We need a driverless pallet stacker for drinks depots, where nobody is on shift at night to move pallets between floor stock and low shelves. It carries 1,400 kg, with the load's centre 600 mm from the pallet's near edge, and lifts it at least 1,300 mm in 15 seconds or less. The pallets are 1,000 x 1,000 x 145 mm on nine 135 mm feet, with nothing joining the feet at the floor. That leaves openings 112 mm high and 297 mm wide. The shelves are open at the bottom. We'd build 300 a year.

Aisles are tight: at most 1,900 mm long with forks, 1,100 wide and 2,400 high, and it must turn within a radius of 1,350 mm. Some depots have a goods lift, so keep the empty truck under 800 kg. People on foot must see across it, so with the forks down nothing above 1,600 mm may be wider than 150 mm. It finds its way by what shows above the floor stock, which stands up to 1,800 mm high. Floors are dry, level concrete, and 1.1 m/s laden is enough. One charge lasts an 8-hour shift at a mean draw of 450 W. The charging posts are there already: 24 V, 50 A, two sprung contacts that press on the truck's side at 369 and 412 mm above the floor and reach out 120 mm. It has to pass ISO 3691-4, with finger gaps to ISO 13854. Staff must be able to stop it from either side, and raise or lower the forks by hand.

We're a sheet-metal and welding shop. We won't buy injection moulds or casting patterns for 300 a year, and machining is our bottleneck, so keep milled and turned parts few and small.

**Design reasoning**

**What the brief asks of the structure**

The payload weighs 13.7 kN. The pallet rests against stops 25 mm ahead of the fork heel, so the load's centre lies 706 mm from the mast's centre plane. The moment there is 13.7 x 0.706 = 9.7 kN m, or about 10 with carriage and forks. This moment, not the weight, sizes the mast.

**1. Legs under the load**

A counterbalanced truck would need no legs. But 1,400 kg hung about 0.7 m ahead of its front axle needs an 800 kg truck's own centre more than 1.2 m behind that axle, and with a metre of pallet in front that breaks the 1,900 mm limit. Legs outside the pallet would make the truck 1,000 + 2 x 114 = 1,228 mm wide, over 1,100. So the legs go through the pallet's openings, and each fork is an upturned channel that sinks over its leg. Their centres stand 135 + 297 = 432 mm apart, in the middle of the openings; at 390 mm a raised load would have a tenth less track under it.

The bogie pivots stand 34 mm beyond the load's centre, so nearly all the payload rests on the legs and no counterweight is needed. Each leg bears about 7.4 kN. One 74 mm roller, rated 550 kg, can't take that, so each leg has two on a rocking bogie. A leg is a 90 x 50 bar between 12 mm cheeks, all S355. At the mast it sees 7.4 x 0.683 = 5.1 kN m, about 120 MPa.

**2. Forks that fit over legs and under pallets**

Lowered, the fork tops stand at 88 mm, 24 below the pallet's deck. Each fork is 6 mm S355, 180 wide and 70 deep, with two 10 mm ribs. Half the payload gives 6.9 x 0.625 = 4.3 kN m at the heel, again about 120 MPa. A rolled nose leads each fork into the opening.

Each fork's outer rib is backed by a heel stiffener, and its inner web by a roller plate. The inner rib meets the 20 mm carriage plate 17 mm outside that roller plate. Its 27 kN bend the plate there, over 64 mm of height, to about 110 MPa.

**3. A mast that people can see over**

A single-stage mast would need its upper rollers at about 1,830 mm to lift a pallet 1,300 mm, on rails far wider than 150 mm. A two-stage mast ends at 1,280 mm when lowered. One central ram lifts the inner frame 756 mm, and two leaf chains double that to 1,512 mm at the forks.

- Rollers: 10 kN m / 0.379 m / 2 = 13.2 kN each, against 72 kN static. The S355 tracks govern: they see 680 MPa and roll out beyond 820.
- Chains: 7.4 kN each, breaking at 44.5.
- Ram: 2 x 1,515 kg x 9.81, plus the 75 kg inner mast, is 30.5 kN. On a 50 mm ram that is 155 bar, about 168 with friction. The relief valve opens at 190.
- Speed: 6.8 L/min over 1,963 mm² is 58 mm/s, so 115 at the forks.

Two closed valves in series hold the load, and a burst valve sits at the ram's port.

**4. One steered drive wheel**

Two fixed drive wheels steered by speed difference can't work with fixed rollers in the legs: their axle lines are parallel, so there is no common turning centre. One wheel that steers 90 degrees each way lets the truck pivot between its bogies, within 1,207 mm.

- Traction: 5 N m x 28 is 140 N m, about 125 after losses, or 1.09 kN at the 230 mm wheel. At 2% rolling resistance 2,130 kg needs 0.42 kN. At 3,000 rpm the speed is 1.29 m/s.
- Steering: scrubbing the tyre at a standstill takes about 0.6 x 4.2 kN x 25 mm = 63 N m. The servo gives 1.27 x 215 = 273 N m, about 240 after losses.
- Brake: 12 N m x 28 = 336 N m, more than the tyre can grip.

Both motors stand still on the drive plate, so their cables don't twist. A separate encoder reads the slewing ring through its own pinion and so catches a fault in the steering gears.

Two castors steady the front. They are sprung, or the single drive wheel would lose its grip on uneven floors. Each bears 2 springs x 20 N/mm x 23 mm = 0.92 kN.

**5. Seeing above the stock, and down at feet**

The lidar's window starts at 2,060 mm on a slim post. At full lift the mast and carriage stay just below it, at 2,055. Two safety scanners on the front corners look through slots in the skirt at 115 to 160 mm, and a contact edge runs round the bumper. Sensors in the fork tips watch when the forks lead. Stop buttons sit on both sides of the deck, with raise and lower buttons beside the screen.

**6. Power, cables and hose**

The battery holds 24 V x 180 Ah = 4.3 kWh; a shift takes 450 W x 8 h = 3.6. The main feed has a 150 A fuse and a contactor. The post's cables run inside its tubes, and the forks' cable hangs in an energy chain beside the mast. The pressure hose is clipped so that no bend is under 100 mm.

**How the pieces are made**

- Chassis, mast, carriage, bumper and post: laser- or plasma-cut plate, sawn bar, channel and tube, MAG-welded and powder-coated. Roller tracks and the seats of anchor plate and driver plate are masked.
- Shell, deck and screen pod: vacuum-formed ABS with at least 3 degrees of draft, then trimmed and drilled. This needs no injection mould.
- Machined: drive plate, one edge of the chain anchor plate, pins, axles, spacers, pulleys, pinions, guide sleeves and the acetal charging block.
- Bought: motors, gearboxes, slewing ring, mast bearings, wheels, hydraulics, battery, drivers and sensors.

**Assembly and service**

1. Weld and coat the chassis; fit bogies and castors.
2. Build ram, inner mast and carriage as one unit and lower it into the outer rails. Screw down the anchor plate, then ream and dowel it.
3. Lift the drive module in from below, then fit the traction motor from above.
4. Fit hydraulics, drivers and the pre-built control plate.
5. Add bumper, scanners, charging contacts, post and battery.
6. Close with deck, screen, shell and load guard.

Six screws free the shell. The load guard comes off to reach the carriage's chain anchors. One 3 mm shim leaves each castor for every 3 mm of drive tyre wear.

**Check against the brief**

The model that follows still lacks the straight post, the rear safety scanners, the mast guards and the wider gap between housing and mast; all four hold up its release.

- Payload 1,400 kg at 600 mm: met for static strength, about 120 MPa against 355; weld fatigue has still to be worked out, and load test to come.
- Lift: met against 1,300 mm in 15 s; the forks travel 1,512 mm in 13 s, and the pallet leaves the floor after the first 24.
- Pallet: met, 24 mm free above the lowered forks and 58 on each side.
- Shelves: met; only the legs, 78 mm high, run in beneath them.
- Size: met, 1,698 x 976 x 2,150 mm against 1,900 x 1,100 x 2,400.
- Turning: met, 1,207 against 1,350 mm.
- Mass: not shown; an estimated 730 of 800 kg, before mast guards and rear scanners. To be summed with them, then to be weighed.
- View across: met from front and rear, about 125 mm at the widest above 1,600. Missed from the side, where arm and lamps take up about 320 mm. The upper post must stand straight on the column, with the spotlight below 1,600 mm; how lidar and camera fit within 150 mm, and clear the raised mast, has to be worked out.
- View over stock: met, 2,060 against 1,800 mm.
- Speed: met, 1.29 against 1.1 m/s.
- Shift: the battery covers it at 450 W until a sixth of its capacity is lost; the mean draw is to be tested.
- Charging: met; the contacts lie 83 mm inside the bumper's side, and the posts reach 120.
- Manual controls: met, with a stop button on each side and buttons to raise and lower.
- Shop: met on moulds and patterns. Machining comes to 24 turned and 3 milled pieces a truck; most are small, but the drive plate measures 350 x 250 mm. That is 8,100 pieces a year; whether your machines have the hours must be worked out.
- ISO 3691-4: to be tested, and missed in travel with the forks ahead: two ordinary 300 mm sensors watch that path, not safety scanners, so speed is held to 0.3 m/s. Safety scanners must cover it over the load's full width; where they can see past a carried pallet has to be worked out.
- ISO 13854: not assured where the mast passes the housing's top: the 25 mm drawn is the least allowed, so the mast must move back by the weld tolerance. Missed inside the mast, where parts pass at 6 mm or less, between forks and legs, which close to 4 mm, and under the forks, which stop 18 mm above the floor; there we rely on the scanners, which watch the floor beside the mast during hoisting. Fixed guards must close the mast's sides. The cable arm travels 18 mm inside the housing's side, so a guard flush with that side would make a new trap; where the guards can stand has to be worked out. The forks may move up or down only while the rear scanners, too, find nobody beside or behind them. To a scanner, pallet feet, shelf posts and neighbouring stock look like people's legs, so fields that leave these out and still catch a person must be found first.

Weak spots, of which the first four stay open:

- The 432 mm leg track is narrow for a raised load, so speed drops to 0.3 m/s with the forks above 640 mm. Tilt stability must be tested. Before that, and before release, the tilt must be worked out for the tallest load at full lift.
- Small rollers dislike steps. Laden, it should creep over about 2 mm; higher lips need a run-up, and goods lift sills must be tested. Please give us their steps and gaps; some may need ramps.
- A raised load hides the lidar's view to the rear. Whether it can still find its place by the rest must be worked out.
- The forks reach 125 mm past the pallet and could lift the next one's edge. They must be shortened, unless you can keep that space free.
- Changing the drive wheel means jacking the truck and taking the bumper off.

design.py (build123d, millimetres) builds the pieces and their assembly, and ends with product, the parts list, where each made piece names the folder of its shop programs. Its other words: bodies: what moves as one, the first standing still; joins: how the copies of a body hold; joints: a tree, each at 0 in the pose drawn; stops: copies that meet at the end of a range; couples: gears, screws, belts and cables; rolls: how it runs on the floor; springs: their two ends; cables: drawn only; order: each copy with the way it comes from, and how far; show: about six seconds of the product at work; along: threaded on before the wire is fixed; carries: the load of its use; yearly: how many are made in a year; spec: the ratings, loads, sizes and flows of such a product; drives: what moves each axis; tools: tool points with their payload; unit: two parts of one bought reducer or screw; harnesses: wires and cables with their ends, holds and runs, cut to length; tolerances: datums, sizes and fits that matter, by piece. Part 1 of 6:

FILE: design.py
"""Driverless pallet stacker for 1,400 kg, with a two-stage mast and one steered drive wheel.

x runs along the forks, the housing lies at -x and the charging side at -y.
On the bulkhead, u runs to the right as seen from the front (u = -y).
"""
import math
from functools import cache

from build123d import *


# Lift
STROKE, MAST_UP, FORK_LOW = 756, 122, 88
FORK_TOP = FORK_LOW + 2 * MAST_UP
PAYLOAD, LOAD_CENTRE = 1400, 600

# Plate thicknesses and clearance holes
HEAVY, PLATE, MEDIUM, LIGHT = 20, 12, 10, 5
CLEAR = {3: 3.4, 4: 4.5, 5: 5.5, 6: 6.6, 8: 9, 10: 11, 12: 13.5}
PITCH = {3: 0.5, 4: 0.7, 5: 0.8, 6: 1, 8: 1.25, 10: 1.5, 12: 1.75}
PANEL_HOLE, PANEL_THREAD, PANEL_PITCH = 22.5, 22, 1.5  # IEC 60947-5-1 panel hole
SENSOR_PITCH, SWITCH_NUT = 1, 4  # M12 x 1 barrel of an inductive switch
PORT, PORT_PITCH = 13.16, 1.337  # G1/4 hydraulic port
BUSH_HOLE, LEAD_HOLE = 22, 12
CLINCH_HOLE = 5.4  # for a self-clinching nut M4
DOWEL, DOWEL_LENGTH = 12, 40  # ISO 2338

# Shell
SHELL_FRONT, SHELL_REAR, HALF_WIDTH, SHELL_WALL = -488, -231, 390, 3
FRONT_R, CORNER_R, DRAFT = 1000, 150, 3
SLOPE, SHELL_TOP, SHELL_BOTTOM = 15, 1176, 319  # both edges rise from the front at this slope
SHOULDER, SHOULDER_Z, SHOULDER_STEP, SHOULDER_RUN = 18, (1100, 1160), 20, (260, 340)
SCOOP, SCOOP_HALF, SCOOP_Z, SCOOP_SMILE = 12, 330, (470, 540), 60
NOTCH_X, NOTCH_Z, NOTCH_R = -295, 435, 6
SIDE_SCREW_X, SIDE_SCREW_Z, SHELL_HOLE, SHELL_SLEEVE = -265, (674, 1141), 11, 9
CORNER_SCREW_RUN, CORNER_SCREW_Z, CORNER_SEAT = 345, 1172, SHELL_WALL + 0.1
GRIP_X, GRIP_Z, GRIP, GRIP_R = -272, 531, (20, 46), 6
RISE = math.tan(math.radians(SLOPE))
SHELL_KNEE = SHELL_BOTTOM + (NOTCH_X - SHELL_FRONT) * RISE

# Deck and screen pod
DECK_NOSE, DECK_LENGTH, DECK_HEIGHT, DECK_WALL, DECK_EDGE, DECK_FRONT_R = 17, 266, 18, 3, 10, 965
DECK_SCREWS = [(52, -120), (52, 120), (250, -352), (250, 352)]
STOP_BUTTONS = [(205, -322), (205, 322)]
LIT_BUTTONS = [(188, -215), (127, -270)]
STEEL_BUTTONS = [(222, -190), (222, -240)]
KEY_SWITCH = (130, -200)
FRAME_T, FRAME_INSET, FRAME_BAR = 8, 18, 28
FRAME_Z = DECK_HEIGHT - DECK_WALL - FRAME_T
POD_X, POD_DEPTH, POD_HEIGHT, POD_HALF, POD_LEAN, POD_WALL = 108, 125, 190, 150, 21, 2.5
POD_CORNER, POD_EDGE, POD_SHEET, POD_GAP = 26, 8, 4, 0.5
FORMED_OVER = 0.06  # a formed wall comes out this much thicker
POD_FOOT_SCREWS, POD_SIDE_SCREWS, POD_SCREW_X = [(106, -110), (106, 110)], (45, 125), 108
POD_CABLE, POD_CABLE_HOLE = (POD_X + 76, 0), 36
SCREEN_UP, SCREEN_BEZEL, SCREEN_GLASS = 100, (274, 172), (236, 146)
SCREEN_CUTOUT, SCREEN_CORNER, SCREEN_STUDS = (246, 156), 6, (260, 120)

# Chassis
WALL_REAR, WALL_HALF, WALL_BOTTOM, BODY_TOP = -126, 380, 25, 1280
WALL_FRONT = WALL_REAR - PLATE
WALL_TOP = BODY_TOP - MEDIUM
SIDE_FRONT, SIDE_REAR = -229, -122
SKIRT_INSET, SKIRT_HALF, SKIRT_REAR, SKIRT_T, SKIRT_Z = 7, 380, -200, MEDIUM, (60, 380)
SKIRT_PLAN = (SHELL_FRONT + SKIRT_INSET, FRONT_R - SKIRT_INSET, CORNER_R - SKIRT_INSET, SKIRT_HALF)
SLOT_HALF, SLOT_Z, POCKET_X, POCKET_Z = 120, (115, 160), (-305, -238), (80, 195)
RECESS, RECESS_T, RECESS_HEIGHT, RECESS_LEG = ((-462, 112), (-320, 343)), 3, 33, 120
SWING_R, SWING_NOTCH = 100, (180, 13)  # the ledge and the wall's foot are cut back for the castor's wheel, at full bump with its shims out
SHELF_Z = 310
SHELF_TOP = SHELF_Z + HEAVY
LIP_BOTTOM = 1240
RAIL_STRIP, RAIL_T, RAIL_STRIP_Z = 60, 8, (620, 1190)
RAIL_SCREW = 35.7
INDICATORS, ANTENNAS = [(-173, -352), (-173, 352)], [(-185, -175), (-185, 175)]
SHELF_BUSHES = [(-165, -350), (-165, 355)]
WALL_BUSHES = [(-355, 225), (-290, 1075), (-320, 1250)]
SCANNER_CLAMPS, EDGE_CLAMP = [(335, 250), (-322, 250)], (-322, 110)  # for the scanners' cables and the safety edge's lead
TIE_RAIL, TIE_RAIL_OFF, TIE_BAR, TIE_T = 600, 55, 10, 3
TIE_HOLE, LIP_BRIDGE, LIP_TIES, POST_TIES = 7, 6, (-290, -190, -95, -65, 20, 50, 140, 270), [(-12, 1205), (22, 1205)]
NEAR_RAIL_U, FAR_RAIL_U, SIDE_RAIL_Z, TOP_RAIL_U, TOP_RAIL_Z = 190, -372, 680, -20, 1030

# Bumper and corner scanners
BUMPER_FRONT, BUMPER_HALF, BUMPER_REAR, BUMPER_Z = -512, 488, -122, (18, 60)
BUMPER_R, BUMPER_CORNER, BUMPER_TAIL, BUMPER_END, EDGE_DEPTH, RIM_T = 1100, 130, 60, 396, 28, 3
BUMPER_PLAN = (BUMPER_FRONT, BUMPER_R, BUMPER_CORNER, BUMPER_HALF)
BUMPER_T, RIM_HEIGHT = MEDIUM, 30
NOSE_SCREWS, TAIL_SCREW = [(-457, -70), (-457, 70)], (-172, 358)
BUMPER_SCREWS = [*NOSE_SCREWS, TAIL_SCREW, (TAIL_SCREW[0], -TAIL_SCREW[1])]
SCANNER, SCANNER_BODY, SCANNER_SCREWS = (-281, 421), 66, [(-22, 0), (22, 0)]
SCANNER_TURN = 25  # forward from square, so that both fields reach through the skirt's slots and cross at the bumper's nose

# Charging contacts
CHARGE_X, CHARGE_Z, CHARGE_T, CHARGE_BOSS = (-292, -131), (349, 432), 10, 22
BAR_X, BAR_Z, BAR_WIDTH, BAR_T = (-283, -143), (369, 412), 24, 5
BAR_STUD_X, BAR_SCREW_X, BLOCK_SCREW_X = -264, -160, (-210, -148)
CHARGE_MID = sum(BAR_Z) / 2
CHARGE_STEP, COUNTERSUNK_M6, BLOCK_SLEEVE, SLEEVE_LENGTH = SIDE_FRONT - 8, 13.44, 9, CHARGE_T + 0.2
CHARGE_HOLES = [(BAR_STUD_X, z) for z in BAR_Z] + [(x, CHARGE_MID) for x in BLOCK_SCREW_X]
CHARGE_THREADS, INSERT, INSERT_LENGTH = [(BAR_SCREW_X, z) for z in BAR_Z], 7, 8  # heat-set inserts M6, blind toward the chassis
DOCK_Z, REFLECTOR_X, REFLECTOR, DOCK_TAG_X, DOCK_TAG = 500, -154, (28, 4), -208, (34, 16, 3)  # the charging station finds and knows the truck by these

# Legs and bogies
TRACK, LEG_BAR, LEG_TOP, LEG_BOTTOM, LEG_BAR_END, LEG_TIP = 216, (90, 50), 78, 20, 595, 786
PIVOT_X, PIVOT_Z, PIVOT_GROOVE, TANDEM, AXLE = 695, 47, 18, 50, 20
LOAD_ROLLER, LOAD_ROLLER_W, LINK_T, LINK_GAP = 74, 70, 8, 72
LEG_HALF = LEG_BAR[0] / 2 + PLATE
OD_6204, WIDTH_6204, SHIM, END_PLAY = 47, 14, (28, 2), 0.5  # DIN 988 shims bear on the inner rings only
SEAT_6204 = OD_6204 - 0.015  # M7, as the outer rings turn
BEARING_OUT = (LINK_GAP - END_PLAY) / 2 - SHIM[1]

# Mast; heights of the inner mast and the carriage are given with the forks lowered
CHANNEL, CHANNEL_WALL = (113, 49), 12  # 89 between the flanges, for 88.4 mast bearings
FINGER_GAP, TOP_BAR_SETBACK = 25, 2  # ISO 13854, between the housing and the mast that sinks behind it
OUTER_BACK, INNER_BACK, ROLLER_PLATE_Y = 244, 188, 132
MAST_FRONT = WALL_REAR + FINGER_GAP
MAST_X, MAST_REAR = MAST_FRONT + CHANNEL[0] / 2, MAST_FRONT + CHANNEL[0]
TOP_BAR_T, INNER_FOOT, ROLLER_EAR, PASSING = 30, 86, 35, 6  # PASSING: the least gap between cut plates that pass each other
TOP_BAR_Z = BODY_TOP - TOP_BAR_T
INNER_CLEAR = INNER_BACK - CHANNEL[1]
HOIST_HOLE = (30, BODY_TOP - 16)  # M8 for the rings by which the mast is hoisted; a screw shuts it
RIB_Z, RIB_WRAP, RIB_REACH, TIE_X, TIE_Z = (270, 750, 1225), 14, 46, MAST_FRONT + CHANNEL_WALL, (100, 180)
ROLLER_Z = (126, 505)  # on inner mast and carriage alike; rated load puts 13.2 kN on each roller, and 680 MPa on its track
ROLLER, ROLLER_W, HUB_SPIGOT, HUB_SHOULDER, HUB_RACE = 88.4, 30, 45, (58, 9), 54  # combined mast bearing, size 4.458
HOLDER, HOLDER_Z, HOLDER_SINK, HOLDER_SCREWS = 66, (30, 41.5), 5.2, [(-21, 0), (21, 0)]
SIDE_ROLLER, SIDE_ROLLER_W, SIDE_PIN, SIDE_PLAY = 26, 20, 12, 0.25  # its eccentric sets the play, and shims under the holder add up to 2 mm
SIDE_AXIS = OUTER_BACK - CHANNEL_WALL - INNER_BACK - SIDE_PLAY - SIDE_ROLLER / 2
PULLEY_Y, PULLEY_Z, PULLEY_TREAD, PULLEY_FLANGE, PULLEY_W, PULLEY_GROOVE = 72, 1198, 64, 84, 34, 22  # ISO 4347 sheave for BL444
PULLEY_PIN, OD_5005, INNER_5005, OUTER_5005, LIP_BORE, LIP_ROOT = 25, 47, 30, 29, 42, 0.8
SEAT_5005 = OD_5005 - 0.015  # M7, as the outer rings turn
LUG_GAP, PULLEY_SHIM, PULLEY_PLAY = 42, (35, 1), 0.2  # DIN 988 shims, chosen from 0.1 to 2 mm, take up where the welded lugs stand
PULLEY_SPACER = (LUG_GAP - INNER_5005) / 2 - PULLEY_SHIM[1] - PULLEY_PLAY
CLIP_GROOVE, CLIP_SLOT, CLIP_AT = 23.9, 1.3, LUG_GAP / 2 + MEDIUM + PULLEY_SHIM[1] + PULLEY_PLAY  # DIN 471 groove for a 25 shaft
CHAIN_R, CHAIN_TAKE_UP = 38, 29
FOOT_Z, RAM_FOOT_T, ANCHOR_Z, HANGER_Z, ANCHOR_T, HANGER_HALF = 30, 25, 1000, 250, 30, 18
ANCHOR_SCREWS, ANCHOR_DOWELS, ANCHOR_ROW, ANCHOR_THREAD, DOWEL_SUNK = (-92, -52, 52, 92), (-32, 32), 12, 26, 18
RAM, BARREL, BARREL_TOP, RAM_PORT_Z = 50, 70, 1100, 80
RAM_BASE = FOOT_Z + RAM_FOOT_T
LIMIT_AHEAD, LIMIT_SUNK, LIMIT_Z = 28, 0.3, ROLLER_Z[1] + STROKE + 3  # it senses the upper bearing's holder before the ram's stop
LOW_SWITCH, LOW_GAP = (168, 365), 2  # it senses the inner rail while the forks are below 640 mm

# Carriage and forks; lengths along a fork count from its heel
BACK_FRONT = MAST_REAR + 4
HEEL = BACK_FRONT + HEAVY
FORK_LENGTH, FORK_WIDTH, FORK_DEPTH, FORK_T, FORK_BEND = 1150, 180, 70, 6, 12
TIP_R, TIP_ANGLE, TIP_DEPTH, NOSE_DEPTH, FORK_TAPER = 54, 15, 34, 56, 120
TIP_WINDOW, TIP_WELD = (28, 12), 3  # the sensor's window in degrees and mm, and the ledge for the corner weld
TIP_SIN, TIP_COS = math.sin(math.radians(TIP_ANGLE)), math.cos(math.radians(TIP_ANGLE))
NOSE_FLANK = (FORK_WIDTH / 2 - TIP_R * TIP_COS) / TIP_SIN
NOSE_ROOT = FORK_LENGTH - TIP_R + (TIP_R - FORK_T) * TIP_SIN - NOSE_FLANK * TIP_COS
FORK_RIB_Y, FORK_RIB_T, FORK_RIB_END = LEG_HALF + 5, MEDIUM, 920
GUARD, GUARD_WALL, GUARD_X, GUARD_DOWN = 10, 1.5, (90, 890), 38
TIP_SENSOR_X, TIP_CLAMP_X, FORK_LEAD_X, FORK_LEAD_HOLE = 1120, 1050, 45, 20
BACK_HALF, BACK_WAIST, BACK_TOP = 312, 295, 500
STIFFENER_X, STIFFENER_Y = -52, TRACK + FORK_RIB_Y + PLATE
LOOP_U, LOOP_Z, ARM_X, WIRE_POST = -362, (470, 1190), -30, (-36, 400)
LOOP_LENGTH, LOOP_SECTION, LOOP_BORE, LOOP_END, LOOP_SCREW = 1060, (13, 17), (9, 10), 12, (15, -22)  # energy chain
WIRE_Y, WIRE_EYE, WIRE_OUTLET, HEIGHT_ENCODER_Z, HEIGHT_ENCODER_HOLES = 326, (8.4, 16, 1.6), 50, 150, (0, 116)
PALLET_STOP, LOAD_SWITCH_Z = (25, 70), 104
SHIELD_HALF, SHIELD_Z, SHIELD_OFF = 240, (122, 515), PALLET_STOP[0] - LIGHT  # the load guard
SHIELD_SCREWS = [(-170, 185), (170, 185), (0, 285), (-170, 470), (170, 470)]
CLAMP_REACH, CLAMP_HEIGHT = 12, 7  # from a cable clamp's screw and seat to its cable
LOOP_X = (WALL_REAR + CLAMP_HEIGHT, ARM_X + CLAMP_HEIGHT)
LOOP_R, LOOP_TOPS = (ARM_X - WALL_REAR) / 2, (LOOP_Z[1], LOOP_Z[0] + 2 * MAST_UP)
LOOP_BEND_Z = (sum(LOOP_TOPS) - LOOP_END + math.pi * LOOP_R - LOOP_LENGTH) / 2
BACK_CLAMP_SCREWS = [(68, 130), (-68, 130), (-215, 430)]
SPLITTER, SPLITTER_AT, SPLITTER_HOLES, SPLITTER_PORTS, SPLITTER_SINK = (60, 30, 18), (-60, 285), (36, 0), (-20, 20, 0), 4.5

# Drive module
DRIVE_X, WHEEL, WHEEL_W, WHEEL_PCD = -300, 230, 75, 80
MODULE, RING_TEETH, PINION_TEETH, BACKLASH = 2, 123, 20, 0.15
STEER_Y = -MODULE * (RING_TEETH + PINION_TEETH) / 2
HELICAL_RATIO, BEVEL_RATIO, PLANET_RATIO, LAYSHAFT_Y = 4, 7, 35, 62
MOUNT_Z = SHELF_Z - HEAVY
MOUNT_HALF, MOUNT_Y, OPENING_HALF, OPENING_Y = 125, (-215, 135), 82, (-200, 85)
MOUNT_SCREWS, MOUNT_DOWELS = ([(x, y) for x in (-103, 103) for y in row] for row in ((-160, -70, 95), (12,)))
RING_Z, RING_INNER_PCD, RING_OUTER_PCD = 255, 140, 212
MOTOR_FRAME, MOTOR_LENGTH, MOTOR_PILOT, MOTOR_PCD = 130, 170, 110, 145
STEER_PILOT, STEER_SQUARE, STEER_SHAFT, PINION_W = 60, 72, 16, 28
PINION_Z = RING_Z - 1
BRAKE_Z, BRAKE_LENGTH, BRAKE_PCD = SHELF_Z + MOTOR_LENGTH, 48.4, 112
ZERO_SWITCH, TARGET_HEAD, TARGET_THREAD, ZERO_GAP = (-70, -84), 4, 12, 1.2
RING_COUNTERBORE, RING_SINK, KEY, KEY_LENGTH, KEYWAY_TO = 18, 10.5, 5, 25, 10.3
ANGLE_TURN = -10 * 360 / RING_TEETH  # the steering encoder's own pinion meshes ten teeth ahead of the motor's
ANGLE_BODY, ANGLE_LENGTH, ANGLE_PILOT, ANGLE_PCD, ANGLE_THREAD, ANGLE_SEAT, ANGLE_SINK = 42, 55, 20, 32, 10, 44, 14
ANGLE_SHAFT, ANGLE_NECK, ANGLE_KEY, ANGLE_KEY_LENGTH, ANGLE_KEYWAY_TO = 10, 14, 3, 10, 6.4
ANGLE_Z, ANGLE_PINION_Z, ANGLE_PINION_W = SHELF_Z - ANGLE_SINK, RING_Z + 12, 14
ANGLE_SHAFT_END = ANGLE_PINION_Z + 0.5 - ANGLE_Z

# Sprung castors
CASTOR, CASTOR_HEIGHT, CASTOR_WHEEL, CASTOR_TRAIL, CASTOR_HOLES = (-265, 262), 155, 125, 38, (80, 60)
GUIDE, GUIDE_SPAN, SLEEVE_HANG, SLEEVE_SEAT, SLEEVE_COLLAR = 20, 156, 75, 25, 4
CASTOR_DROOP, CASTOR_BUMP = 4, 12  # on a level floor each castor floats between its stops, and bears 920 N
CASTOR_PLATE, CASTOR_SHIM, CASTOR_SHIMS = (100, 85), 3, 2  # a shim is taken out for each 3 mm that the drive tyre wears; the tyre is changed at 212 across
CARRIER_Z = CASTOR_HEIGHT + CASTOR_SHIMS * CASTOR_SHIM
GUIDE_SPIGOT, GUIDE_COLLAR, GUIDE_THREAD, CASTOR_SEAT = 16, 28, 22, CARRIER_Z + PLATE
SPRING, SPRING_WIRE, SPRING_COILS, SPRING_FREE = 44, 6, 12, 156
SPRING_FITTED = SHELF_Z - SLEEVE_COLLAR - CASTOR_SEAT

# Sensor post
TUBE, TUBE_WALL, TUBE_R, COLUMN_X, POST_X = 60, 3, 6, -176, -340
COLUMN_Z, COLUMN_MITRE = (BODY_TOP + MEDIUM, 1786), 25
ARM_Z, ARM_HEIGHT, POST_TOP, WAY = 1735, 120, 1965, 44
FOOT_SCREWS = [(COLUMN_X + x, y) for x in (-30, 30) for y in (-66, 66)]
HEAD_X, HEAD_HALF, HEAD_Z, HEAD_SHEET, COLLAR_T = (-392, -294), 60, (1555, 1772), 2, 8
HEAD_SCREW_X = -345
HEAD_SCREW_Z = (HEAD_Z[0] + COLLAR_T / 2, HEAD_Z[1] - COLLAR_T / 2)
LIGHT_BAR_Z, LIGHT_BAR, LIGHT_BAR_SCREWS, LIGHT_BAR_LEAD = 1537, (44, 408), 428, -150
SPOT_Z, SPOT_REACH, SPOT, SPOT_TILT, SPOT_LEAD_Z, SPOT_SCREWS = 1610, 40, 72, 20, 1646, 40
CAP_X, CAP_HALF, CAP_T, NOSE_ANGLE, NOSE, CAMERA_LEAD_Z = (-38, 65), 58, 4, 45, 42, 1949
JACKS, LEVEL_Z, LEVEL_X, LEVEL_T = [(-20, -46), (-20, 46), (52, 0)], 1997, (-52, 68), 8
LIDAR, LIDAR_BASE, LIDAR_HEAD, LIDAR_SCREWS = 106, 55, (96, 56), (72, 56)
LIDAR_TAIL, LIDAR_TAIL_Z, LIDAR_TAIL_END = (40, 34), 28, 108  # its connector housing
ROOF_TOP, ROOF_LENGTH, ROOF_T, ROOF_DROP, ROOF_NECK, ROOF_SCREWS = 2150, 134, 4, 28, 40, 56

# Supply and controls on the bulkhead, as (u, z)
BATTERY, BATTERY_U, BATTERY_HOLES, TRAY_TOP, TRAY_T, TRAY_GAP = (210, 600, 250), -222, (232, 300), 385, 4, 12
BATTERY_Z = TRAY_TOP + BATTERY[1] / 2
PACK, PACK_HOLES, PACK_AXIS, PUMP_PORT_X = (285, 760), (140, 50), 82, -166
HOSE, HOSE_X, HOSE_U, HOSE_CLIP_Z, CLIP_FOOT, HOSE_CLIP = 13, -156, 210, (250, 415), 1.6, (14, 8.8)  # HOSE_CLIP: from its screw and seat to the hose
CHARGE_FUSE = (-72, 510)
DRIVER_PLATE_T = 8
DRIVER_PLATE_SCREWS = [(-80, 585), (105, 585), (-80, 892), (170, 892)]
TRACTION_DRIVER, TRACTION_HOLES = (15, 675), (164, 134)
STEER_DRIVER, STEER_HOLES = (112, 950), (118, 0)
MINUS_BAR, MINUS_HOLES = (-28, 950), (108, 0)
SWITCH_Z, SWITCH_U, SWITCH_STEP, STUD_SPAN, SWITCH_HOLES = 825, -58, 70, 50, (0, 92)
STUD_SEAT, STUD_LENGTH, BUS_T, BUS_HALF, FOOT_T = 60, 14, 3, 12, 4
CONTROL_Z, CONTROL_PLATE, CONTROL_OFF, CONTROL_T = 1170, (720, 130), 10, 4
CONTROL_SCREWS = [(u, CONTROL_Z + v) for u in (-348, 348) for v in (-22, 50)]
COMPUTER_U, COMPUTER_HOLES = 240, (176, 70)
ETHERNET_U, ETHERNET_HOLES = 88, (0, 112)
BOARD_U, BOARD, BOARD_T, STANDOFF = -108, (150, 100), 1.6, 10
BOARD_HOLE, BOARD_SCREWS = 3.2, [(x, y) for x in (-70, 0, 70) for y in (-45, 45)]
BOARD_PLUGS = {  # Micro-Fit 3.0 headers, with the net of each pin; no two have the same size
    "J1": ["+24V", "GND", "GND", "GND", "HEIGHT", "SAFE_DOWN", "SAFE_UP", "+24V", "CANL", "CANL", "CANH", "CANH", "NEAR_TIP", "FAR_TIP"],
    "J2": [*["V24"] * 4, None, "SPOT", "NEAR_BAR", "FAR_BAR", "BUZZER", None],
    "J3": ["GND", *["V24"] * 7, None, "INDICATOR", "INDICATOR", "LIMIT", "LOWER", "RAISE", "START", "RESET", "START_LAMP", "RESET_LAMP"],
    "J4": ["SAFE_UP", "SAFE_DOWN", "V24", "GND", "V24", "GND", "PUMP", "VALVE", "ZERO", None, "HEIGHT", None],
    "J5": ["V24", "GND", None, "LOAD", "FAR_TIP", "NEAR_TIP"],
}
SAFETY_U, SAFETY_HOLES = -236, (0, 112)
CONVERTER_U, CONVERTER_HOLES = -312, (0, 112)

# Bought units
NUT = {4: 3.2, 6: 5.2, 8: 6.8, 12: 10.8, PANEL_THREAD: 5}
RACE, RACE_Z, RING_HEIGHT, TYRE_SEAT = 175, 17, 30, 180
MOTOR_LEAD_X, MOTOR_LEADS, MOTOR_BOX, MOTOR_BOX_TOP, MOTOR_GLAND = 79, (28, 0, -28), 84, 135, 12
STEER_MOTOR_Z, STEER_LEADS, STEER_GLAND, SOCKET_BOSS, BATTERY_BOSS, LUG_T = 106, (70, 108), 40, 8, 12, 2
RAM_REST, RAM_RING, PORT_SEAT, ANCHOR_HEAD, ANCHOR_STUD, ELBOW = 150, 30, 32, 30, 90, 22
MANIFOLD, PACK_FRONT, TANK_NECK, PUMP_STUDS, PUMP_STUD_SEAT, HOSE_END = (110, 80), 140, 96, (60, 130), 66, 36
VALVES = [(-25, -19), (-25, 19)]  # lowering valve, holding valve
VALVE_REACH, ELBOW_REACH = MAST_X - PORT_SEAT - HOSE_X, PACK[0] - MANIFOLD[0] / 2 - HOSE_U
BATTERY_SOCKETS = [(205, 170, 58, 28), (-40, 215, 40, 20), (275, 125, 20, 20)]  # power, charge and CAN: up, out, across, high
TRACTION_STUDS = [(-45, -55), (-15, -55), (15, -55), (-3, 55), (-38, 55)]  # U, V, W, B+, B-
TRACTION_SOCKETS = [(40, -15), (40, 20)]  # feedback, control
MINUS_STUDS = [(u, 0) for u in (-36, -12, 12, 36)]  # traction, pump, steering, battery
STEER_DRIVER_FACE, STEER_SOCKETS = 46, [(-30, 20), (30, 20), (-30, -20), (30, -20)]  # supply, control, motor, encoder
UNIT_HEIGHT, COMPUTER_SOCKETS, COMPUTER_SOCKET_Z = 100, (-50, 0), 30  # Ethernet, supply and CAN
ETHERNET_FACE, ETHERNET_PORTS = 68, [(-10, 30), (-10, 6), (10, 30), (10, 6), (0, -32)]  # lidar, camera, screen, computer, supply
SAFETY_FACE, SAFETY_SOCKETS = 60, [(0, z) for z in (36, 12, -12, -36)]  # buttons, supply and outputs, feedback, scanners
HOIST_SOCKET = (32, SAFETY_SOCKETS[2][1])  # beside the feedback socket
CONVERTER_FACE, CONVERTER_SOCKETS = 52, [(0, 30), (0, -30)]  # input, outputs
INDUCTIVE, SCANNER_SOCKET_Z, SCREEN_DEPTH, BUTTON_DEPTH, STEM = 50, 107, 26, 40, 20
SCANNER_LAMP, LIDAR_DISPLAY, LENS_T = (16, 10), (64, 14), 2

# Pallet and load
PALLET, PALLET_X, PALLET_DECK, PALLET_FOOT, PALLET_BLOCK = 1000, HEEL + PALLET_STOP[0], 33, 112, 135
LAYERS, LAYER = 9, 152

SUB = Mode.SUBTRACT
BOTH = (-1, 1)
X, Y, Z = Vector(1, 0, 0), Vector(0, 1, 0), Vector(0, 0, 1)
ON_BASE = (Align.CENTER, Align.CENTER, Align.MIN)


# ---------------------------------------------------------------- features and places

def grid(dx, dy, about=(0, 0)):
    """The corners of a rectangle, or the ends of a line."""
    return sorted({(about[0] + i * dx / 2, about[1] + j * dy / 2) for i in BOTH for j in BOTH})


def polar(pcd, count, start=0):
    turns = [math.radians(start + 360 * k / count) for k in range(count)]
    return [(pcd / 2 * math.cos(a), pcd / 2 * math.sin(a)) for a in turns]


def pane(x0, x1, y0, y1, r=0, mode=Mode.ADD):
    """A rectangle between its edges, in the sketch at hand."""
    with Locations(((x0 + x1) / 2, (y0 + y1) / 2)):
        if r:
            RectangleRounded(abs(x1 - x0), abs(y1 - y0), r, mode=mode)
        else:
            Rectangle(abs(x1 - x0), abs(y1 - y0), mode=mode)


def outline(*corners, mode=Mode.ADD):
    """A polygon in the sketch at hand; a corner's third number is its radius."""
    points = [c[:2] for c in corners]
    if sum(a[0] * b[1] - a[1] * b[0] for a, b in zip(points, points[1:] + points[:1])) < 0:
        points.reverse()
    with BuildSketch() as shape:
        Polygon(*points, align=None)
        for x, y, r in [c for c in corners if len(c) == 3]:
            fillet(shape.vertices().sort_by_distance((x, y, 0))[0], r)
    add(shape.sketch, mode=mode)


def mirrored(*corners, axis=0):
    """Half an outline followed by its mirror image, in which coordinate number axis changes sign."""
    return [*corners, *[tuple(-v if k == axis else v for k, v in enumerate(c)) for c in reversed(corners)]]


def holes(d, points):
    with Locations(*points):
        Circle(d / 2, mode=SUB)


def rod(d, z0, z1, points=((0, 0),), mode=Mode.ADD, on=Location()):
    """Round bars from z0 to z1 of the frame on, in the part at hand."""
    with Locations(*[on * Pos(x, y, min(z0, z1)) for x, y in points]):
        Cylinder(d / 2, abs(z1 - z0), align=ON_BASE, mode=mode)


def bore(d, z0, z1, points=((0, 0),), on=Location()):
    rod(d, z0, z1, points, SUB, on)


def slab(w, h, z0, z1, r=0, points=((0, 0),), mode=Mode.ADD, on=Location()):
    """Blocks with rounded upright edges, in the part at hand."""
    with BuildSketch(Plane(on * Pos(0, 0, z0))) as plan:
        for x, y in points:
            pane(x - w / 2, x + w / 2, y - h / 2, y + h / 2, r)
    extrude(plan.sketch, z1 - z0, mode=mode)


def hexagon(flats, z0, z1, mode=Mode.ADD, on=Location()):
    with BuildSketch(Plane(on * Pos(0, 0, z0))) as plan:
        RegularPolygon(flats / 2, 6, major_radius=False)
    extrude(plan.sketch, z1 - z0, mode=mode)


def keyseat(at, width, length):
    with BuildSketch(Plane(at)) as seat:
        SlotOverall(length, width)
    extrude(seat.sketch, width, mode=SUB)


def turned(*steps):
    """Revolves a profile of (diameter, z) about z, in the part at hand."""
    with BuildSketch(Plane.XZ) as half:
        outline(*[(d / 2, *rest) for d, *rest in steps])
    revolve(half.sketch, Axis.Z)


def strip(t, *run):
    """The section of a folded sheet that starts along +x and lies between y = 0 and t.

    run: lengths, and bends as (angle, inner radius); a positive angle turns toward +y."""
    at, sides = Location(), ([], [])
    for step in run:
        if isinstance(step, tuple):
            angle, r = step
            centre = t + r if angle > 0 else -r
            spots = [at * Pos(0, centre) * Rot(Z=angle * k / 2) * Pos(0, -centre) for k in range(3)]
        else:
            spots = [at, at * Pos(step, 0)]
        for side, y in zip(sides, (0, t)):
            points = [(spot * Pos(0, y)).position for spot in spots]
            side.append(Edge.make_three_point_arc(*points) if len(points) == 3 else Edge.make_line(*points))
        at = spots[-1]
    ends = [Edge.make_line(end.position, (end * Pos(0, t)).position) for end in (Location(), at)]
    return Face(Wire([*sides[0], *sides[1], *ends]))


def flange(a, b, t, *run):
    """Folds a flange on the edge from a to b of a sheet that lies on z = 0, to the left of that edge."""
    along = Vector(b) - Vector(a)
    out = along.normalized().cross(Z)
    extrude(Plane(a, out, out.cross(Z)) * strip(t, *run), along.length, dir=along.normalized())


def bow(front, front_r, corner_r, half, rear, inset=0):
    """The housing's plan: a bowed front, round corners and straight sides."""
    with BuildSketch() as plan:
        with Locations((front + front_r, 0)):
            Circle(front_r - inset)
        pane(front - 10, front + front_r / 2, inset - half, half - inset, mode=Mode.INTERSECT)
        fillet(plan.vertices().group_by(Axis.X)[0], corner_r - inset)
        pane(front - 10, rear, -half - 10, half + 10, mode=Mode.INTERSECT)
    return plan.sketch


def bow_turn(front, front_r, corner_r, half):
    """The angle at which a bowed front meets its corner, and the x at which the straight side begins."""
    turn = math.asin((half - corner_r) / (front_r - corner_r))
    return math.degrees(turn), front + front_r - (front_r - corner_r) * math.cos(turn)


def gear(teeth):
    """The section of a spur gear with 20 degree involute teeth, one of them on +x."""
    pitch_r, pressure = MODULE * teeth / 2, math.radians(20)
    base, root, tip = pitch_r * math.cos(pressure), pitch_r - 1.25 * MODULE, pitch_r + MODULE

    def flank(r, tooth, side):
        roll = math.acos(min(base / r, 1))
        half = (math.pi * MODULE / 2 - BACKLASH) / (2 * pitch_r) + math.tan(pressure) - pressure - math.tan(roll) + roll
        return Vector(r, 0).rotate(Axis.Z, 360 * tooth / teeth + side * math.degrees(half))

    start, edges = max(base, root), []
    for k in range(teeth):
        for side in BOTH:
            edges.append(Edge.make_three_point_arc(*[flank(r, k, side) for r in (start, (start + tip) / 2, tip)]))
            if start > root:
                edges.append(Edge.make_line(flank(root, k, side), flank(start, k, side)))
        edges.append(Edge.make_three_point_arc(*[flank(tip, k, side) for side in (-1, 0, 1)]))
        edges.append(Edge.make_three_point_arc(flank(root, k, 1), flank(root, k + 0.5, 0), flank(root, k + 1, -1)))
    return Face(Wire(edges))


def aim(point, axis, x_dir=None):
    """A place whose z runs along axis."""
    return Location(Plane(origin=point, x_dir=x_dir, z_dir=axis))


def facing(x, u=0, z=0):
    """A place on a wall across the truck: its x is u, its y is up, its z points forward."""
    return aim((x, -u, z), -X, -Y)


def lengthwise(y, x=0, z=0):
    """A place on a wall along the truck: its x is x, its y is up, its z points to -y."""
    return aim((x, y, z), -Y, X)


def ease(v, a, b):
    t = min(max((v - a) / (b - a), 0), 1)
    return t * t * (3 - 2 * t)


def shell_inset(run, z):
    """How far scoop and shoulder lie inside the shell's plan, at a distance run from the middle of the front."""
    across = min(run / SCOOP_HALF, 1)
    scoop = SCOOP * (1 - across ** 4) ** 2 * ease(z - SCOOP_SMILE * across ** 2, *SCOOP_Z)
    shoulder = ease(z - SHOULDER_STEP * (1 - ease(run, *SHOULDER_RUN)), *SHOULDER_Z)
    return scoop * (1 - ease(z, SCOOP_Z[1], SHOULDER_Z[0])) + SHOULDER * shoulder


def shell_place(s, z, depth=0):
    """The place on the shell at s along its plan, depth under its skin; its z points outward."""
    turn, last = math.radians(bow_turn(SHELL_FRONT, FRONT_R, CORNER_R, HALF_WIDTH - SHELL_WALL)[0]), math.radians(90 - DRAFT)
    run, side = abs(s), math.copysign(1, s)
    front = min(run / FRONT_R, turn)
    normal = min(front + max(run - FRONT_R * turn, 0) / CORNER_R, last)
    straight = max(run - FRONT_R * turn - CORNER_R * (last - turn), 0)
    fade = 1 - ease(normal, turn, last)
    lean = fade * (shell_inset(run, z + 1) - shell_inset(run, z - 1)) / 2
    r = CORNER_R - fade * shell_inset(run, z) - depth * math.hypot(1, lean)
    x = SHELL_FRONT + FRONT_R - (FRONT_R - CORNER_R) * math.cos(front) - r * math.cos(normal) + straight * math.sin(normal)
    y = (FRONT_R - CORNER_R) * math.sin(front) + r * math.sin(normal) + straight * math.cos(normal)
    out = Vector(-math.cos(normal), side * math.sin(normal), 0)
    return aim((x, side * y, z), out, Z.cross(out))


def shell_corner(side, depth=0):
    """The seat of a corner screw, square to the shell's skin."""
    a, mid, b = [shell_place(side * CORNER_SCREW_RUN + step, CORNER_SCREW_Z).position for step in (1, 0, -1)]
    return aim(mid, (b - a).cross(Z), b - a) * Pos(0, 0, -depth)


def shell_side(side, x, z, depth=0):
    """The place at x on one of the shell's flat sides."""
    run = HALF_WIDTH + CORNER_R
    run += (x - shell_place(run, z).position.X) / math.cos(math.radians(DRAFT))
    return shell_place(side * run, z, depth)


DECK = Pos(SHELL_FRONT, 0, SHELL_TOP + 1) * Rot(Y=-SLOPE)
DECK_TOP = DECK * Pos(0, 0, DECK_HEIGHT + FORMED_OVER)
POD = DECK_TOP * Pos(POD_X, 0, 0)
POD_FACE = Rot(Y=POD_LEAN) * facing(0, 0, SCREEN_UP)
POD_SCREWS = [Pos(0, s * POD_HALF, z) * Rot(Z=s * DRAFT) * aim((POD_SCREW_X, 0, 0), s * Y, X) for s in BOTH for z in POD_SIDE_SCREWS]
SHELL_SCREWS = [shell_side(s, SIDE_SCREW_X, z) for s in BOTH for z in SIDE_SCREW_Z] + [shell_corner(s) for s in BOTH]
INNER, CARRIAGE = Pos(0, 0, MAST_UP), Pos(0, 0, 2 * MAST_UP)
DRIVE = Pos(DRIVE_X, 0, 0)
CASTOR_AXLE = lengthwise(0, CASTOR_TRAIL, CASTOR_WHEEL / 2 - CASTOR_HEIGHT)
SCANNERS = [Pos(SCANNER[0], s * SCANNER[1], BUMPER_Z[1]) * Rot(Z=90 + s * (90 + SCANNER_TURN)) for s in BOTH]
GRIPS = [shell_side(s, GRIP_X, GRIP_Z) for s in BOTH]
CAMERA_SEAT = Pos(CAP_X[0], 0, 2 * CAP_T) * Rot(Y=NOSE_ANGLE) * Pos(-NOSE / 2 - 4, 0, -2 * CAP_T)
SPOT_AT = Pos(HEAD_X[0] - SPOT_REACH, 0, SPOT_Z) * Rot(Y=-SPOT_TILT) * facing(0)
DRIVER_X = WALL_FRONT - DRIVER_PLATE_T
CONTROL_X = WALL_FRONT - CONTROL_OFF - CONTROL_T
GUIDES = [point for s in BOTH for point in grid(GUIDE_SPAN, 0, (CASTOR[0], s * CASTOR[1]))]
RING_SCREWS, GEARBOX_SCREWS = polar(RING_INNER_PCD, 8, 22.5), polar(RING_OUTER_PCD, 6)
MOTOR_SCREWS, BRAKE_SCREWS, WHEEL_SCREWS = polar(MOTOR_PCD, 4, 45), polar(BRAKE_PCD, 3, 90), polar(WHEEL_PCD, 5, 90)
STEER_SCREWS = grid(STEER_SQUARE, STEER_SQUARE, (0, STEER_Y))
ANGLE_AXIS, ANGLE_THREADS = polar(2 * STEER_Y, 1, 90 + ANGLE_TURN)[0], polar(ANGLE_PCD, 3)
ANGLE_SCREWS = [(ANGLE_AXIS[0] + x, ANGLE_AXIS[1] + y) for x, y in ANGLE_THREADS]
PACK_TOP = aim((0, MANIFOLD[1] / 2, PACK_AXIS), Y, -Z)  # the motor's seat on the manifold
PUMP_MOTOR_SCREWS, TANK_SCREWS = grid(92, 92), [aim((0, s * 52, -MANIFOLD[1] - 10), s * Y) for s in BOTH]
SPLITTER_TRUNK = aim((SPLITTER[0] / 2 + SOCKET_BOSS, 0, SPLITTER[2] / 2), X)
SPLITTER_SOCKETS = [aim((x, -SPLITTER[1] / 2 - SOCKET_BOSS, SPLITTER[2] / 2), -Y) for x in SPLITTER_PORTS]
FEEDBACK_SOCKET = lengthwise(-MOTOR_BOX / 2 - SOCKET_BOSS, MOTOR_LEAD_X, MOTOR_BOX_TOP - 20)
ENCODER_SOCKET, HEIGHT_SOCKET = lengthwise(-39, 0, 20), aim((40, 30, 60), Y)
SCANNER_SOCKET = aim((0, SCANNER_BODY / 2 + SOCKET_BOSS, SCANNER_SOCKET_Z), Y)
SCANNER_LAMP_AT, LIDAR_DISPLAY_AT = lengthwise(-SCANNER_BODY / 2, 0, 25), facing(-LIDAR / 2, 0, 18)
FEED_SOCKET = aim((-72, BATTERY[1] / 2 + BATTERY_BOSS, BATTERY[2] / 2), Y, X)
VALVE_SOCKETS = [aim((x - 33, y, PACK_FRONT + 28), -X, Y) for x, y in VALVES]
AERIAL_SOCKETS = [aim((-89, 15, z), -X) for z in (42, 20)]
SCREEN_SOCKET = aim((0, 30, -SCREEN_DEPTH - 2), -Z, X)
BOND_TAB = aim((MINUS_STUDS[0][0], 15, 30), Y, X)
PUMP_PORT = aim((-MANIFOLD[0] / 2, 0, WALL_FRONT - PUMP_PORT_X), -X, -Y)
SIDE_AXLE = aim((0, 0, SIDE_AXIS), X)
TIP = Pos(FORK_LENGTH - TIP_R, 0)  # the centre of a fork's round tip
CAMERA_SCREWS, ENCODER_SCREWS = grid(0, 46), grid(70, 0)
SWITCHES = [(SWITCH_U + k * SWITCH_STEP, SWITCH_Z) for k in range(4)]  # main fuse, main contactor, pump contactor, steering fuse
LOWER_STUDS, UPPER_STUDS = ([(u, z + s * STUD_SPAN / 2) for u, z in SWITCHES] for s in BOTH)
DRIVER_STUDS, RETURN_STUDS = ([(at[0] + u, at[1] + z) for u, z in row] for at, row in ((TRACTION_DRIVER, TRACTION_STUDS), (MINUS_BAR, MINUS_STUDS)))
FUSE_BAR, DISTRIBUTION_BAR = UPPER_STUDS[:2], [DRIVER_STUDS[3], *LOWER_STUDS[1:]]
LUG_STUDS = [at for at in LOWER_STUDS + UPPER_STUDS + DRIVER_STUDS + RETURN_STUDS if at not in FUSE_BAR + DISTRIBUTION_BAR]
POWER_SCREWS = [*grid(*TRACTION_HOLES, TRACTION_DRIVER), *grid(*STEER_HOLES, STEER_DRIVER), *grid(*MINUS_HOLES, MINUS_BAR),
                *[point for at in SWITCHES for point in grid(*SWITCH_HOLES, at)]]
UNIT_SCREWS = [*grid(*COMPUTER_HOLES, (COMPUTER_U, CONTROL_Z)), *grid(*ETHERNET_HOLES, (ETHERNET_U, CONTROL_Z)),
               *grid(*SAFETY_HOLES, (SAFETY_U, CONTROL_Z)), *grid(*CONVERTER_HOLES, (CONVERTER_U, CONTROL_Z))]
MOTOR_KEY, BRAKE_KEY, PINION_KEY = [aim((floor, 0, z), X, Z) for floor, z in ((7.5, -34), (6.5, MOTOR_LENGTH + 11), (5, PINION_Z + PINION_W / 2 - SHELF_Z))]
ANGLE_KEY_AT = aim((3.2, 0, ANGLE_PINION_Z + ANGLE_PINION_W / 2 - ANGLE_Z), X, Z)


# ---------------------------------------------------------------- covers

@cache
def shell_body(depth):
    """The solid inside the shell's skin, or depth under it; it runs past all trimmed edges."""
    sections = []
    for z in range(290, 1281, 15):
        points = [shell_place(s, z, depth).position for s in range(-600, 601, 25)]
        front = Edge.make_spline(points, parameters=list(range(len(points))))
        sections.append(Wire([front, Edge.make_line(points[-1], points[0])]))
    return Solid.make_loft(sections)


def shell_notch():
    """Lets the shell slide over the charging block."""
    with BuildSketch(Plane(lengthwise(0, NOTCH_X, NOTCH_Z))) as notch:
        outline(*[(x, y, NOTCH_R) for x, y in ((0, 0), (80, 80 * RISE), (80, -80), (0, -80))])
    return notch.sketch


def make_shell():
    ahead = SHELL_FRONT - 10
    with BuildPart() as shell:
        with BuildSketch(Plane.XZ):
            outline((ahead, SHELL_BOTTOM - 10 * RISE), (NOTCH_X, SHELL_KNEE), (SHELL_REAR, SHELL_KNEE),
                    (SHELL_REAR, SHELL_TOP + (SHELL_REAR - SHELL_FRONT) * RISE), (ahead, SHELL_TOP - 10 * RISE))
        extrude(amount=HALF_WIDTH + 20, both=True)
        add(shell_body(0), mode=Mode.INTERSECT)
        add(shell_body(SHELL_WALL), mode=SUB)
        extrude(shell_notch(), HALF_WIDTH + 20, mode=SUB)
        slab(*GRIP, -HALF_WIDTH - 20, HALF_WIDTH + 20, GRIP_R, mode=SUB, on=lengthwise(0, GRIP_X, GRIP_Z))
        with Locations(*SHELL_SCREWS):
            Cylinder(SHELL_HOLE / 2, 4 * SHELL_WALL, mode=SUB)  # wide round their sleeves, so that the shell can grow with heat
    return shell.part


def deck_body(depth):
    """The solid inside the deck's skin, or depth under it; it runs past the trimmed edges."""
    below, lean = 10, math.radians(SLOPE)
    with BuildPart() as body:
        for z in (-below, DECK_HEIGHT - depth):
            with BuildSketch(Plane.XY.offset(z)):
                add(bow(DECK_NOSE, DECK_FRONT_R, CORNER_R, HALF_WIDTH, DECK_LENGTH + 30 - z * RISE, z * RISE + depth / math.cos(lean)))
        loft(ruled=True)
        fillet(body.edges().group_by(Axis.Z)[-1].sort_by(Axis.X)[:-1], DECK_EDGE - depth)
    return body.part


def make_deck():
    with BuildPart() as deck:
        add(deck_body(0))
        add(deck_body(DECK_WALL), mode=SUB)
        Box(DECK_LENGTH, 3 * HALF_WIDTH, 2 * DECK_HEIGHT, align=(Align.MIN, Align.CENTER, Align.MIN), mode=Mode.INTERSECT)
        bore(PANEL_HOLE, 0, DECK_HEIGHT, [*STOP_BUTTONS, *LIT_BUTTONS, *STEEL_BUTTONS, KEY_SWITCH])
        bore(CLEAR[6], 0, DECK_HEIGHT, DECK_SCREWS + [(POD_X + x, y) for x, y in POD_FOOT_SCREWS])
        bore(POD_CABLE_HOLE, 0, DECK_HEIGHT, [POD_CABLE])
    return deck.part


def pod_body(depth):
    """The solid inside the screen pod's skin, or depth under it; it runs past the trimmed edges."""
    past, lean, draft = 15, math.radians(POD_LEAN), math.tan(math.radians(DRAFT))
    rear, top, shift = POD_DEPTH + past, POD_HEIGHT - depth, depth / math.cos(lean)
    brow = POD_HEIGHT * math.tan(lean)
    with BuildPart() as body:
        with BuildSketch(Plane.XZ):
            outline((-past, -past + 5), (rear, -past - 5), (rear, top + (rear - brow) * draft), (-past, top - (past + brow) * draft))
        extrude(amount=2 * POD_HALF, both=True)
        with BuildSketch():
            outline(*mirrored((-past, POD_HALF - depth - past * draft), (rear, POD_HALF - depth + rear * draft), axis=1))
        extrude(amount=2 * POD_HEIGHT, both=True, mode=Mode.INTERSECT)
        roof = body.faces().sort_by(Axis.Z)[-1].edges().sort_by(Axis.Y)
        fillet([roof[0], roof[-1]], POD_CORNER - depth)
        face = Plane(Pos(shift, 0, 0) * POD_FACE)
        split(bisect_by=face, keep=Keep.BOTTOM)
        fillet(body.faces().filter_by(face)[0].edges().sort_by(Axis.Z)[1:], POD_EDGE - depth)
    return body.part


def make_screen_pod():
    with BuildPart() as pod:
        add(pod_body(0))
        add(pod_body(POD_WALL), mode=SUB)
        slab(2 * POD_DEPTH, 3 * POD_HALF, POD_GAP, 2 * POD_HEIGHT, mode=Mode.INTERSECT)
        slab(*SCREEN_CUTOUT, -5, 5, SCREEN_CORNER, mode=SUB, on=POD_FACE)
        bore(CLEAR[4], -5, 5, grid(*SCREEN_STUDS), POD_FACE)
        with Locations(*POD_SCREWS):
            Cylinder(CLEAR[5] / 2, 4 * POD_WALL, mode=SUB)
    return pod.part


def make_pod_back():
    """Its x is u, its y rises from the deck and its z points into the pod."""
    t, draft = POD_SHEET, math.radians(DRAFT)
    inside = POD_HALF - POD_WALL + POD_DEPTH * math.tan(draft)
    half, top = inside - 2 * t * math.tan(math.pi / 4 + draft / 2), POD_HEIGHT - 1
    low, high = POD_SIDE_SCREWS[0] - 15, POD_SIDE_SCREWS[1] + 15
    with BuildPart() as back:
        with BuildSketch():
            outline(*mirrored((half - 20, 2 * t), (half - 20, 2 * t + 3), (half - 1, 2 * t + 3), (half - 1, low), (half, low),
                              (half, high), (half - 1, high), (half - 1, top, POD_CORNER - 4)))
        extrude(amount=t)
        flange((20 - half, 2 * t), (half - 20, 2 * t), t, (90, t), 22)
        flange((half, low), (half, high), t, (90 + DRAFT, t), 22)
        flange((-half, high), (-half, low), t, (90 + DRAFT, t), 22)
        own = facing(POD_DEPTH).inverse()
        bore(CLEAR[5], 0, t, POD_FOOT_SCREWS, own)
        with Locations(*[own * at for at in POD_SCREWS]):
            Cylinder(4 / 2, 4 * t, mode=SUB)
    return back.part


# ---------------------------------------------------------------- chassis weldment

def make_bulkhead():
    """Carries mast and legs behind, and battery, pump and controls in front"""
    with BuildPart() as wall:
        with BuildSketch():
            outline(*mirrored((WALL_HALF - 50, WALL_BOTTOM), (WALL_HALF, SKIRT_Z[0] + 2), (WALL_HALF, WALL_TOP)))
            holes(36, [(0, RAM_PORT_Z)])
            holes(BUSH_HOLE, WALL_BUSHES)
            holes(CLEAR[12], [(u, ANCHOR_Z + ANCHOR_ROW) for u in ANCHOR_SCREWS])
            holes(DOWEL, [(u, ANCHOR_Z + ANCHOR_ROW) for u in ANCHOR_DOWELS])
            holes(12, [LOW_SWITCH])
            holes(8, grid(*PACK_HOLES, PACK) + grid(*BATTERY_HOLES, (BATTERY_U, BATTERY_Z)))
            holes(6, DRIVER_PLATE_SCREWS + CONTROL_SCREWS + grid(*HEIGHT_ENCODER_HOLES, (5 - WIRE_Y, HEIGHT_ENCODER_Z)))
            holes(5, [(u + CLAMP_REACH, z) for u, z in ((LOOP_U, LOOP_Z[1]), *SCANNER_CLAMPS, EDGE_CLAMP)])
            holes(5, grid(*SWITCH_HOLES, CHARGE_FUSE) + [(HOSE_U + HOSE_CLIP[0], z) for z in HOSE_CLIP_Z])
            holes(5, [(LOOP_U + LOOP_SCREW[0], LOOP_Z[1] + LOOP_SCREW[1])])
        extrude(amount=PLATE)
    return wall.part


@cache
def make_side_panel():
    with BuildPart() as panel:
        with BuildSketch():
            pane(SIDE_FRONT, SIDE_REAR, SKIRT_Z[0], BODY_TOP, 3)
        extrude(amount=MEDIUM)
    return panel.part


def make_charging_side_panel():
    with BuildPart() as panel:
        add(make_side_panel())
        bore(6, 0, MEDIUM, [(x, CHARGE_MID) for x in BLOCK_SCREW_X])
    return panel.part


def make_top_plate():
    with BuildPart() as plate:
        with BuildSketch():
            pane(SIDE_FRONT, WALL_REAR, -WALL_HALF, WALL_HALF)
            holes(WAY, [(COLUMN_X, 0)])
            holes(8, FOOT_SCREWS)
            holes(PANEL_HOLE, INDICATORS + ANTENNAS)
        extrude(amount=MEDIUM)
    return plate.part

def make_top_lip():
    with BuildPart() as lip:
        with BuildSketch():
            pane(-WALL_HALF, WALL_HALF, LIP_BOTTOM, WALL_TOP)
            holes(TIE_HOLE, [(u, LIP_BOTTOM + LIP_BRIDGE + TIE_HOLE / 2) for u in LIP_TIES])
        extrude(amount=LIGHT)
    return lip.part


def make_deck_frame():
    """Lies under the deck, welded to the top lip"""
    lean = math.radians(SLOPE)
    rear = (SIDE_FRONT - SHELL_FRONT + FRAME_Z * math.sin(lean)) / math.cos(lean)
    plan = (DECK_NOSE, DECK_FRONT_R, CORNER_R, HALF_WIDTH)
    with BuildPart() as frame:
        with BuildSketch():
            add(bow(*plan, rear, FRAME_INSET))
            add(bow(*plan, rear - FRAME_BAR, FRAME_INSET + FRAME_BAR), mode=SUB)
            for _, y in POD_FOOT_SCREWS:
                pane(DECK_NOSE + FRAME_INSET + FRAME_BAR, rear, y - FRAME_BAR / 2, y + FRAME_BAR / 2)
            holes(5, DECK_SCREWS + [(POD_X + x, y) for x, y in POD_FOOT_SCREWS])
        extrude(amount=FRAME_T)
    return frame.part


@cache
def make_corner_lug():
    """Hangs from the deck frame and takes a corner screw of the shell; its x points inward"""
    seat = Plane(shell_corner(1, CORNER_SEAT))
    under = Plane(DECK * Pos(0, 0, FRAME_Z))

    def height(inward):
        foot = seat.origin - seat.z_dir * inward + seat.x_dir * MEDIUM / 2
        return (under.origin - foot).dot(under.z_dir) / under.z_dir.Z

    with BuildPart() as lug:
        with BuildSketch():
            outline((0, -10), (24, -10), (42, 14), (42, height(42)), (20, height(20)), (20, 22), (0, 10))
        extrude(amount=MEDIUM)
        bore(6, 0, 40, on=aim((0, 0, MEDIUM / 2), X))
    return lug.part


@cache
def make_shell_rail():
    """Takes the shell's side screws"""
    with BuildPart() as rail:
        with BuildSketch():
            pane(0, RAIL_STRIP, *RAIL_STRIP_Z)
            holes(6, [(RAIL_SCREW, z) for z in SIDE_SCREW_Z])
        extrude(amount=RAIL_T)
    return rail.part


def skirt_band():
    _, front_r, corner_r, half = SKIRT_PLAN
    turn, side_x = bow_turn(*SKIRT_PLAN)
    corner, straight = (turn - 90, corner_r - SKIRT_T), SKIRT_REAR - side_x
    with BuildPart() as band:
        section = strip(SKIRT_T, straight, corner, (-2 * turn, front_r - SKIRT_T), corner, straight)
        extrude(Pos(SKIRT_REAR, SKIRT_T - half, SKIRT_Z[0]) * Rot(Z=180) * section, SKIRT_Z[1] - SKIRT_Z[0], dir=Z)
    return band.part


def make_skirt():
    front, front_r = SKIRT_PLAN[:2]
    slot = math.asin(SLOT_HALF / front_r)
    with BuildPart() as skirt:
        add(skirt_band())
        with BuildSketch(Plane.XY.offset(SLOT_Z[0])):  # the scanners look across the front through these slots
            for s in BOTH:
                end = [(front + front_r - r * math.cos(slot), s * r * math.sin(slot)) for r in (front_r - 30, front_r + 30)]
                outline(*end, (front - 30, s * BUMPER_HALF), (SCANNER[0], s * BUMPER_HALF), (SCANNER[0], s * SLOT_HALF))
        extrude(amount=SLOT_Z[1] - SLOT_Z[0], mode=SUB)
        with BuildSketch(Plane.XZ):
            pane(*POCKET_X, *POCKET_Z, 8)
        extrude(amount=HALF_WIDTH, both=True, mode=SUB)
        with BuildSketch(Plane.XZ):  # for the charging block's boss
            pane(CHARGE_X[0] - 2, SKIRT_REAR + 10, CHARGE_Z[0] - 2, CHARGE_Z[1], 3)
        extrude(amount=HALF_WIDTH, mode=SUB)
    return skirt.part


@cache
def make_recess_floor():
    """The ledge behind a scanner slot."""
    (x0, y0), (x1, y1) = RECESS
    with BuildPart() as floor:
        with BuildSketch():
            outline((x0, y0), (x1, y1), (x1, HALF_WIDTH), (SHELL_FRONT, HALF_WIDTH), (SHELL_FRONT, y0))
            add(bow(*SKIRT_PLAN, SKIRT_REAR, SKIRT_T + 1), mode=Mode.INTERSECT)
            holes(2 * SWING_R, [CASTOR])
        extrude(amount=RECESS_T)
    return floor.part
